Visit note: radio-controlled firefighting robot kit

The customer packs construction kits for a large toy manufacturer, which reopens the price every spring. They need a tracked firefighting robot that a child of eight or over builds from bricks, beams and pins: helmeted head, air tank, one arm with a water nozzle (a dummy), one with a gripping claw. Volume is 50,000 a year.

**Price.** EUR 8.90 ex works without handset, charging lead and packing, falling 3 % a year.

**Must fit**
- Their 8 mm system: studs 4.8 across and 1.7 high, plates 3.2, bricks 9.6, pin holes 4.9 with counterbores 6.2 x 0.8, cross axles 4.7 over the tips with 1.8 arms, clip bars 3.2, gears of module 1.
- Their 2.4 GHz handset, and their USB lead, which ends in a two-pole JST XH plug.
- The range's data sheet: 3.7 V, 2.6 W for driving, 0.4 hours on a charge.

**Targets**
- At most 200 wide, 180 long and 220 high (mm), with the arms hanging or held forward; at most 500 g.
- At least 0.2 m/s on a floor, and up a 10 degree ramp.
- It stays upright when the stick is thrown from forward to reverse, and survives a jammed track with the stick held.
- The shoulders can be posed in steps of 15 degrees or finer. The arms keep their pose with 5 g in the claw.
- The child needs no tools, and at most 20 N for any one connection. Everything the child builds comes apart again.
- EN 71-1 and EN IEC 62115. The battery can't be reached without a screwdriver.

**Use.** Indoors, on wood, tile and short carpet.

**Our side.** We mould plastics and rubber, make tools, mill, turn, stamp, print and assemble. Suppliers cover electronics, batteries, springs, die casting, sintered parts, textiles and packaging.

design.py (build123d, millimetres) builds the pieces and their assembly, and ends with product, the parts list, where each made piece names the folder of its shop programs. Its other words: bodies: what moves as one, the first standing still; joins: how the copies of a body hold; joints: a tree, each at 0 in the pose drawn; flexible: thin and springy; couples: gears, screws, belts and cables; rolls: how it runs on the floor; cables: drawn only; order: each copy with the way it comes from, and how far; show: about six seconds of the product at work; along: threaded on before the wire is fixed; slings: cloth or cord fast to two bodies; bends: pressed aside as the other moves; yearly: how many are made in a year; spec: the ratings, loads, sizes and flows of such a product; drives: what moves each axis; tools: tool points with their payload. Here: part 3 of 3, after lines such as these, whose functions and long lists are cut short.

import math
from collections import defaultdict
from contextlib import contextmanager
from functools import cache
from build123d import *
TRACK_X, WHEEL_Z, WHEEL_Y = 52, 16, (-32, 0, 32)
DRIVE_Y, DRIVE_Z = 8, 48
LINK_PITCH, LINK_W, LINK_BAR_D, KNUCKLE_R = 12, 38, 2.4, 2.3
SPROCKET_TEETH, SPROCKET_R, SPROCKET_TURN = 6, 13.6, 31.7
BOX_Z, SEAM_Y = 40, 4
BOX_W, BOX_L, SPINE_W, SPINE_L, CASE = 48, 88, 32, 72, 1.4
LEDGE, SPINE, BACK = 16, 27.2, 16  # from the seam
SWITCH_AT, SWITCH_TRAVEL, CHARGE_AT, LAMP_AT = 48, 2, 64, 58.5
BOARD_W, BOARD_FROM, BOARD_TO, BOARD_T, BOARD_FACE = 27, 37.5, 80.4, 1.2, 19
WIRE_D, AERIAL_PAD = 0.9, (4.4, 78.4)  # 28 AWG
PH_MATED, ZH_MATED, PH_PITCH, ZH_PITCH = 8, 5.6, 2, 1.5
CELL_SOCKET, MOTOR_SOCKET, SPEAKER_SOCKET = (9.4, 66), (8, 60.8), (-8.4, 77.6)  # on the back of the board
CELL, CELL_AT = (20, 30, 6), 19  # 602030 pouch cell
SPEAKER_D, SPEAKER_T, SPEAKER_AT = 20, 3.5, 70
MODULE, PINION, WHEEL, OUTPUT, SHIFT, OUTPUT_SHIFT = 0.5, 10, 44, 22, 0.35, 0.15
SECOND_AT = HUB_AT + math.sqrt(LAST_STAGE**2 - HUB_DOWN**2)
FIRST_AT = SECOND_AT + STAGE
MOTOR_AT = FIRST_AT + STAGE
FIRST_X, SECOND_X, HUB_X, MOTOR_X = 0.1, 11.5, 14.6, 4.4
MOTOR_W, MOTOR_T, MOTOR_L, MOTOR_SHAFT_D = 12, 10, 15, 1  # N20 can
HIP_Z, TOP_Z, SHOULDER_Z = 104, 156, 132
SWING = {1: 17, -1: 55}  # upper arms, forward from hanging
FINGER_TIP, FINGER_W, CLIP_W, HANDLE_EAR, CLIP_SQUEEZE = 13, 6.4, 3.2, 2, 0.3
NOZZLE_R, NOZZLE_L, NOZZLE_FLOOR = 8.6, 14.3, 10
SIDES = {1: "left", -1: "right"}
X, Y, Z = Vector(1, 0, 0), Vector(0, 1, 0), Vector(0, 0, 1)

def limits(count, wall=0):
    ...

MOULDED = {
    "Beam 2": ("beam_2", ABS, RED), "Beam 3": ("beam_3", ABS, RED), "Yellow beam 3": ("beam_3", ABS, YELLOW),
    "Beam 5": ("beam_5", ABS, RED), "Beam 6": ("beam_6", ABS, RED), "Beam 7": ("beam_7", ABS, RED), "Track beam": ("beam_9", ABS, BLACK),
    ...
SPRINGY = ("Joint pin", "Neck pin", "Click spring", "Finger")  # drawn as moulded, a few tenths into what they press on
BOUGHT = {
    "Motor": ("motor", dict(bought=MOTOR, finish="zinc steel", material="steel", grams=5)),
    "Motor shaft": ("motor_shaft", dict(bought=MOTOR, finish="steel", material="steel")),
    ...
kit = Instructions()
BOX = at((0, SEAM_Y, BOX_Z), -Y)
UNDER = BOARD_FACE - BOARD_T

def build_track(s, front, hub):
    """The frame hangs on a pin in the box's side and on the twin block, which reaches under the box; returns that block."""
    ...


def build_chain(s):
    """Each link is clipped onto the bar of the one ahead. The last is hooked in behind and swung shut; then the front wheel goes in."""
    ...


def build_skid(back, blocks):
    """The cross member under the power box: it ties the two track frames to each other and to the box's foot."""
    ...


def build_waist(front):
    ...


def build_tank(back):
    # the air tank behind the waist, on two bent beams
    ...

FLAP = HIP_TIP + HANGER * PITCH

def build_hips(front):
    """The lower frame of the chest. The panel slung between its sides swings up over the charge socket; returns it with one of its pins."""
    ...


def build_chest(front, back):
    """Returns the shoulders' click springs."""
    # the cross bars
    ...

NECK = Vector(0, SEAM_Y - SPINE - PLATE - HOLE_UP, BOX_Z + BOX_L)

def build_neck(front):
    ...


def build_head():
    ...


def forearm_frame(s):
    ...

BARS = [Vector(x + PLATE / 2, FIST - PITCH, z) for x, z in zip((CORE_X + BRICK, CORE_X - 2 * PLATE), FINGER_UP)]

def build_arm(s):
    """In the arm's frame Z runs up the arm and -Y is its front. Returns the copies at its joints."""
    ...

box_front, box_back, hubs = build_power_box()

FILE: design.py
build_skid(box_back, {sign: build_track(sign, box_front, hubs[sign]) for sign in SIDES})
build_waist(box_front)
neck_brick = build_neck(box_front)
tank_bracket = build_tank(box_back)
flap_friction = build_hips(box_front)
click_springs = build_chest(box_front, box_back)
for sign in SIDES:
    build_chain(sign)
neck_pin = build_head()
limbs = {sign: build_arm(sign) for sign in SIDES}
kit.steps.append({"put": [kit.place("Hose", Location())], "in_place": "threaded"})  # it is bent by hand and its two cuffs are pushed in
kit.link(["Hose-1"], press=[tank_bracket, limbs[-1]["link"]])


@cache
def shape(name):
    return globals()[f"make_{name}"]()


def copies(piece):
    name = "board" if piece == "Board" else (MOULDED.get(piece) or BOUGHT[piece])[0]
    return [place * shape(name) for place in kit.places[piece]]


if __name__ == "__main__":
    assembly = Compound(children=[
        *copies("Box back"),  # Box back
        *copies("Speaker"),  # Speaker
        *copies("First shaft"),  # First shaft
        *copies("First gear"),  # First gear
        *copies("Cluster gear"),  # Cluster gear
        *copies("Second shaft"),  # Second shaft
        *copies("Output hub"),  # Output hub
        *copies("Motor"),  # Motor
        *copies("Motor shaft"),  # Motor shaft
        *copies("Motor pinion"),  # Motor pinion
        *copies("Gear cover"),  # Gear cover
        *copies("Case screw"),  # Case screw
        *copies("Box front"),  # Box front
        *copies("Cell"),  # Cell
        *copies("Switch slider"),  # Switch slider
        *copies("Board"),  # Board
        *copies("Switch"),  # Switch
        *copies("Switch knob"),  # Switch knob
        *copies("Charge socket"),  # Charge socket
        *copies("Cell socket"),  # Cell socket
        *copies("Cell plug"),  # Cell plug
        *copies("Lead socket"),  # Lead socket
        *copies("Lead plug"),  # Lead plug
        *copies("Speaker socket"),  # Speaker socket
        *copies("Speaker plug"),  # Speaker plug
        *copies("Board screw"),  # Board screw
        *copies("Cross block 3"),  # Cross block 3
        *copies("Axle 2"),  # Axle 2
        *copies("Cam plate"),  # Cam plate
        *copies("Twin block"),  # Twin block
        *copies("Black axle 3"),  # Black axle 3
        *copies("Black bush"),  # Black bush
        *copies("Long pin"),  # Long pin
        *copies("I beam"),  # I beam
        *copies("J beam"),  # J beam
        *copies("Pin"),  # Pin
        *copies("Track beam"),  # Track beam
        *copies("Wheel axle"),  # Wheel axle
        *copies("Road wheel"),  # Road wheel
        *copies("Wheel disc"),  # Wheel disc
        *copies("Half bush"),  # Half bush
        *copies("Axle 5"),  # Axle 5
        *copies("Sprocket"),  # Sprocket
        *copies("Red brick 1x4"),  # Red brick 1x4
        *copies("Red waist curve"),  # Red waist curve
        *copies("Red waist corner"),  # Red waist corner
        *copies("White brick 1x4"),  # White brick 1x4
        *copies("White waist curve"),  # White waist curve
        *copies("White waist corner"),  # White waist corner
        *copies("Plate 1x2"),  # Plate 1x2
        *copies("Neck brick"),  # Neck brick
        *copies("Bent beam"),  # Bent beam
        *copies("Axle 4"),  # Axle 4
        *copies("Tank brick"),  # Tank brick
        *copies("Tank dome"),  # Tank dome
        *copies("Axle pin"),  # Axle pin
        *copies("L beam"),  # L beam
        *copies("Mid pin"),  # Mid pin
        *copies("Quarter ellipse"),  # Quarter ellipse
        *copies("Chest panel"),  # Chest panel
        *copies("Grille"),  # Grille
        *copies("Joint pin"),  # Joint pin
        *copies("Beam 2"),  # Beam 2
        *copies("Cross bar 7"),  # Cross bar 7
        *copies("Beam 6"),  # Beam 6
        *copies("Beam 5"),  # Beam 5
        *copies("Turntable base"),  # Turntable base
        *copies("Click spring"),  # Click spring
        *copies("Yellow beam 3"),  # Yellow beam 3
        *copies("Double bent beam"),  # Double bent beam
        *copies("Beam 3"),  # Beam 3
        *copies("Cross block 2"),  # Cross block 2
        *copies("Grey axle 3"),  # Grey axle 3
        *copies("Grey bush"),  # Grey bush
        *copies("Corner connector"),  # Corner connector
        *copies("Axle 6"),  # Axle 6
        *copies("Tee connector"),  # Tee connector
        *copies("Sleeve"),  # Sleeve
        *copies("Cross bar 9"),  # Cross bar 9
        *copies("Lamp block"),  # Lamp block
        *copies("Lamp base"),  # Lamp base
        *copies("Lamp lens"),  # Lamp lens
        *copies("Track link"),  # Track link
        *copies("Neck pin"),  # Neck pin
        *copies("Neck plate"),  # Neck plate
        *copies("Face brick"),  # Face brick
        *copies("Cross plate"),  # Cross plate
        *copies("Helmet brim"),  # Helmet brim
        *copies("Helmet brick"),  # Helmet brick
        *copies("Helmet dome"),  # Helmet dome
        *copies("Stud pin"),  # Stud pin
        *copies("Badge tile"),  # Badge tile
        *copies("Beam 7"),  # Beam 7
        *copies("Turntable"),  # Turntable
        *copies("Arm fairing"),  # Arm fairing
        *copies("Elbow link"),  # Elbow link
        *copies("Elbow block"),  # Elbow block
        *copies("Yellow plate 3x4"),  # Yellow plate 3x4
        *copies("Inverted slope"),  # Inverted slope
        *copies("Hinge brick"),  # Hinge brick
        *copies("Brick 1x2"),  # Brick 1x2
        *copies("Yellow brick 1x2"),  # Yellow brick 1x2
        *copies("Yellow curved brick"),  # Yellow curved brick
        *copies("Curved cap"),  # Curved cap
        *copies("Handle plate"),  # Handle plate
        *copies("Tile 1x2"),  # Tile 1x2
        *copies("Finger"),  # Finger
        *copies("Blue pin"),  # Blue pin
        *copies("Curved panel"),  # Curved panel
        *copies("Red plate 3x4"),  # Red plate 3x4
        *copies("Axle brick"),  # Axle brick
        *copies("Red curved brick"),  # Red curved brick
        *copies("Nozzle barrel"),  # Nozzle barrel
        *copies("Nozzle"),  # Nozzle
        *copies("Hose"),  # Hose
    ])


def hinge(name, on, moves, point, axis=X, **more):
    return {"name": name, "type": "hinge", "on": on, "moves": moves, "at": list(point), "axis": list(axis), **more}


# The motors drive the tracks. The rest is set by hand: shoulders click, and head, elbows, fingers and chest flap stay by the friction of tight or springy pins and clips.
# A shoulder turns until its forearm meets the track, the right one also until the hose is taut.
SHOULDER_RANGE = {1: [-289, 16], -1: [-125, 38]}
ELBOW_RANGE = {1: [-1, 152], -1: [-45, 107]}
FINGER_RANGE = ([-14, 132], [-90, 0])
CLIP_RUN = limits(2)[1] - HANDLE_EAR - CLIP_W / 2  # a clip also slides on its bar, from ear to ear
joints, couples, drives = [], [], []
for k, (sign, side) in enumerate(SIDES.items(), 1):
    first, second = f"First gear-{k}", f"Cluster gear-{k}"
    joints += [
        hinge(f"{side} track", "frame", f"{side} sprocket", (sign * 32, DRIVE_Y, DRIVE_Z)),
        hinge(f"{side} second gear", "frame", f"{side} second gear", (sign * (SECOND_X + 4), SEAM_Y, BOX_Z + SECOND_AT)),
        hinge(f"{side} first gear", "frame", f"{side} first gear", (sign * (FIRST_X + 4), SEAM_Y, BOX_Z + FIRST_AT)),
        hinge(f"{side} rotor", "frame", f"{side} rotor", (sign * (MOTOR_X + 6), SEAM_Y, BOX_Z + MOTOR_AT)),
        *[hinge(f"{side} wheel {n}", "frame", f"{side} wheel {n}", (sign * 44, y, WHEEL_Z)) for n, y in enumerate(WHEEL_Y, 1)],
        hinge(f"{side} shoulder", "frame", f"{side} arm", (sign * 48, 0, SHOULDER_Z), range=SHOULDER_RANGE[sign], holds_by=[click_springs[sign], limbs[sign]["table"]]),
        hinge(f"{side} elbow", f"{side} arm", f"{side} forearm", (forearm_frame(sign) * Pos(sign * 70, 0, 0)).position, range=ELBOW_RANGE[sign],
              after={f"{side} shoulder": SWING[sign] - 90}, holds_by=[limbs[sign]["pivot"], limbs[sign]["hinge"]]),
    ]
    couples += [
        {"follows": f"{side} second gear", "drive": f"{side} track", "ratio": -OUTPUT / PINION, "between": [second, hubs[sign]]},
        {"follows": f"{side} first gear", "drive": f"{side} second gear", "ratio": -WHEEL / PINION, "between": [first, second]},
        {"follows": f"{side} rotor", "drive": f"{side} first gear", "ratio": -WHEEL / PINION, "between": [f"Motor pinion-{k}", first]},
    ]
    # 8500 rpm, 0.55 mN m running and 1.9 stalled, through 42.6 to 1 at 75 %: 0.24 m/s
    drives.append({"joint": f"{side} track", "by": [f"Motor-{k}", f"Motor shaft-{k}"], "rated": 0.018, "peak": 0.06, "speed": 1200})
claw = forearm_frame(1)
joints += [
    hinge("head", "frame", "head", NECK - Z * 4, Z, holds_by=[neck_pin, neck_brick]),
    *[hinge(f"{name} finger", "left forearm", f"{name} finger", (claw * Pos(bar)).position, Plane(claw).z_dir, type="turn-slide",
            range={"slide": [-CLIP_RUN - bar.Z, CLIP_RUN - bar.Z], "turn": span}, holds_by=[f"Finger-{k}", f"Handle plate-{k}"])
      for k, (name, bar, span) in enumerate(zip(("outer", "inner"), BARS, FINGER_RANGE), 1)],
    hinge("chest flap", "frame", "chest flap", FLAP, range=[-108, 17], holds_by=flap_friction),
    {"name": "switch", "type": "slide", "on": "frame", "moves": "slider", "at": list((BOX * Pos(0, SWITCH_AT, BOARD_FACE)).position), "axis": [0, 0, -1], "range": [0, SWITCH_TRAVEL],
     "holds_by": ["Switch-1", "Switch knob-1"]},  # up is off, down is on
]


def lead(colour, leaves, way, enters):
    # a wire inside the power box: the way it leaves, its points and the way it enters, in the box's own frame
    way = [Vector(point) for point in way]
    headings = [leaves, *[((b - a).normalized() + (c - b).normalized()).normalized() for a, b, c in zip(way, way[1:], way[2:])], enters]
    return {"d": WIRE_D, "finish": f"{colour} plastic",
            "through": [["frame", list((BOX * Pos(point)).position), list((Rot(90, 0, 0) * Pos(heading)).position)] for point, heading in zip(way, headings)]}


# the motors' and the speaker's leads lie in loops in the free room above the gear cover, long enough to plug them in with the case open
CELL_END, TAG_X, TAG_Y = CELL_AT + CELL[1] / 2, MOTOR_X + MOTOR_L + 0.7, 4.3
LEAD_X = 13.2  # the leads pass between the cell's plug and the blind ends of the hips' pin holes
cables = []
for t, colour in ((-1, "red"), (1, "black")):
    d = 0.6 * t
    cables += [
        lead(colour, -Z, [(7 + d, CELL_END - 2, SPINE - CASE - CELL[2]), (7.4 + d, 37, 15.6), (10 + d, 50, 15.6), (LEAD_X, 62, 13.6 + d), (LEAD_X, 70.5, 11.6 + d), (12.4, 75 + d, 7), (11 + d, 70.5, 2.6 - d),
                          (CELL_SOCKET[0] + t * PH_PITCH / 2, CELL_SOCKET[1] + 0.6, 6), (CELL_SOCKET[0] + t * PH_PITCH / 2, CELL_SOCKET[1], UNDER - PH_MATED)], Z),
        lead(colour, Z, [(d, SPEAKER_AT - 7.6, CASE - BACK + 2.4), (d, 67, -8), (d, 78, -8), (d, 84, -1), (d, 78, 5), (d - 1, 69, 5), (-5, 65.4 - d, 5), (SPEAKER_SOCKET[0] - d, 69, 5),
                         (SPEAKER_SOCKET[0] - d, 74, 5.4), (SPEAKER_SOCKET[0] - t * ZH_PITCH, SPEAKER_SOCKET[1], UNDER - ZH_MATED)], Z),
    ]
    for sign in SIDES:
        start = [(TAG_X, MOTOR_AT + TAG_Y + 0.15, 0), (19.4, 51, 1.6)] if t > 0 else [(TAG_X, MOTOR_AT - TAG_Y, 0.15), (21.5, 40, 3), (21.5, 45, 3.4), (19.4, 51, 3)]
        loop = [(LEAD_X, 58, 1 - d), (13.4, 72, -4 - d), (8.4, 79, -4 - d), (3.6, 73, -4 - d), (5, 64, -3 - d), (MOTOR_SOCKET[0] + t * ZH_PITCH / 2, MOTOR_SOCKET[1], 4)]
        cables.append(lead(colour, Y if t > 0 else Z, [(sign * x, y, z) for x, y, z in (*start, *loop, (*loop[-1][:2], UNDER - ZH_MATED))], Z))
cables.append(lead("white", -Z, [(*AERIAL_PAD, UNDER), (AERIAL_PAD[0], 83, 0), (AERIAL_PAD[0], 83, -12)], -Z))  # quarter-wave aerial

RUN_TURNS = 2
RUN_MM = RUN_TURNS * SPROCKET_TEETH * LINK_PITCH  # each tooth moves the track on by one link

product = {
    "name": "Brick-built tracked firefighting robot",
    "yearly": 50000,
    "pieces": {
        **{name: {"folder": folder, "material": material, "finish": finish, **({"flexible": True} if name in SPRINGY else {})} for name, (folder, material, finish) in MOULDED.items()},
        **{name: facts for name, (_, facts) in BOUGHT.items()},
        "Board": {"folder": "board", "material": "FR4", "finish": "green"},
    },
    "bodies": dict(kit.bodies),
    "joins": kit.joins,
    "joints": joints,
    "couples": couples,
    "drives": drives,
    "tools": [{"on": "Finger-2", "at": list((claw * Pos(BARS[1] - Y * FINGER_TIP)).position), "payload_kg": 0.005},
              {"on": "Nozzle-1", "at": list((kit.places["Nozzle"][0] * Pos(0, 0, NOZZLE_L)).position), "payload_kg": 0}],
    # the road wheels roll on the track links, and the links lie on the floor
    "rolls": {"along": [0, -1, 0], "wheels": [[wheel, copy] for wheel, copies_ in kit.bodies.items() for copy in copies_ if copy.startswith("Road wheel")]},
    "slings": [["Hose-1", "frame", "right arm"]],  # it is a soft hose, which bends and comes taut as a cord does
    "bends": [[click_springs[sign], limbs[sign]["table"]] for sign in SIDES],
    # Cell rail, 3.7 V, 0.9 A at work and 1.5 A stalled: protected pouch cell, its lead and 2 A plug to J1, resettable fuse F1 against shorts, then the MOSFETs Q10 and Q11,
    # which the slide switch SW1 turns off to stop everything.
    #   Left and right motor, 0.35 A each and 0.62 A stalled: a MOSFET H-bridge each (Q2 to Q5, Q6 to Q9), lead and 1 A plug to J3 and to J4.
    #   U1 reads each motor's current on a shunt (R9, R10); over 0.4 A for 2 s it rests that motor for 10 s, so a jammed one takes 0.4 W on average and warms 2 K a try.
    #   Before it reverses a motor U1 lets it coast for 0.2 s, and it starts each with pulses of 500 Hz that widen to 80 % over 0.3 s, then full on, so that the robot stays on its tracks.
    #   Speaker, 0.23 A: transistor Q1, lead and three-pole 1 A plug to the outer poles of J5.
    # Logic rail, 3 V and 30 mA: regulator U3; controller U1, radio U2 with its wire aerial soldered to J6, lamp D1.
    # Charge rail, 5 V and 0.15 A: the USB lead plugs into J2, behind the chest flap; charger U4 reaches the cell through F1.
    "cables": cables,
    "spec": {"size": [173, 139, 197],
             "volts": 3.7, "watts": 2.6, "run_hours": 0.4,
             "grams": 420},
    "order": kit.steps,
    "show": [
        {"move": {"switch": SWITCH_TRAVEL}, "seconds": 0.3},
        {"move": {"roll": RUN_MM, "left track": 360 * RUN_TURNS, "right track": 360 * RUN_TURNS, "head": 45}, "seconds": 1.6},
        {"move": {"head": -45, "right shoulder": -48, "right elbow": 20}, "seconds": 1},
        {"move": {"right shoulder": -12, "right elbow": -25, "left shoulder": -72, "left elbow": 45, "outer finger.turn": 70, "inner finger.turn": -45}, "seconds": 1.1},
        {"move": {"head": 0, "right shoulder": 0, "right elbow": 0, "left shoulder": 0, "left elbow": 0, "outer finger.turn": 0, "inner finger.turn": 0}, "seconds": 1},
        {"move": {"roll": 0, "left track": 0, "right track": 0}, "seconds": 1.2},
    ],
}
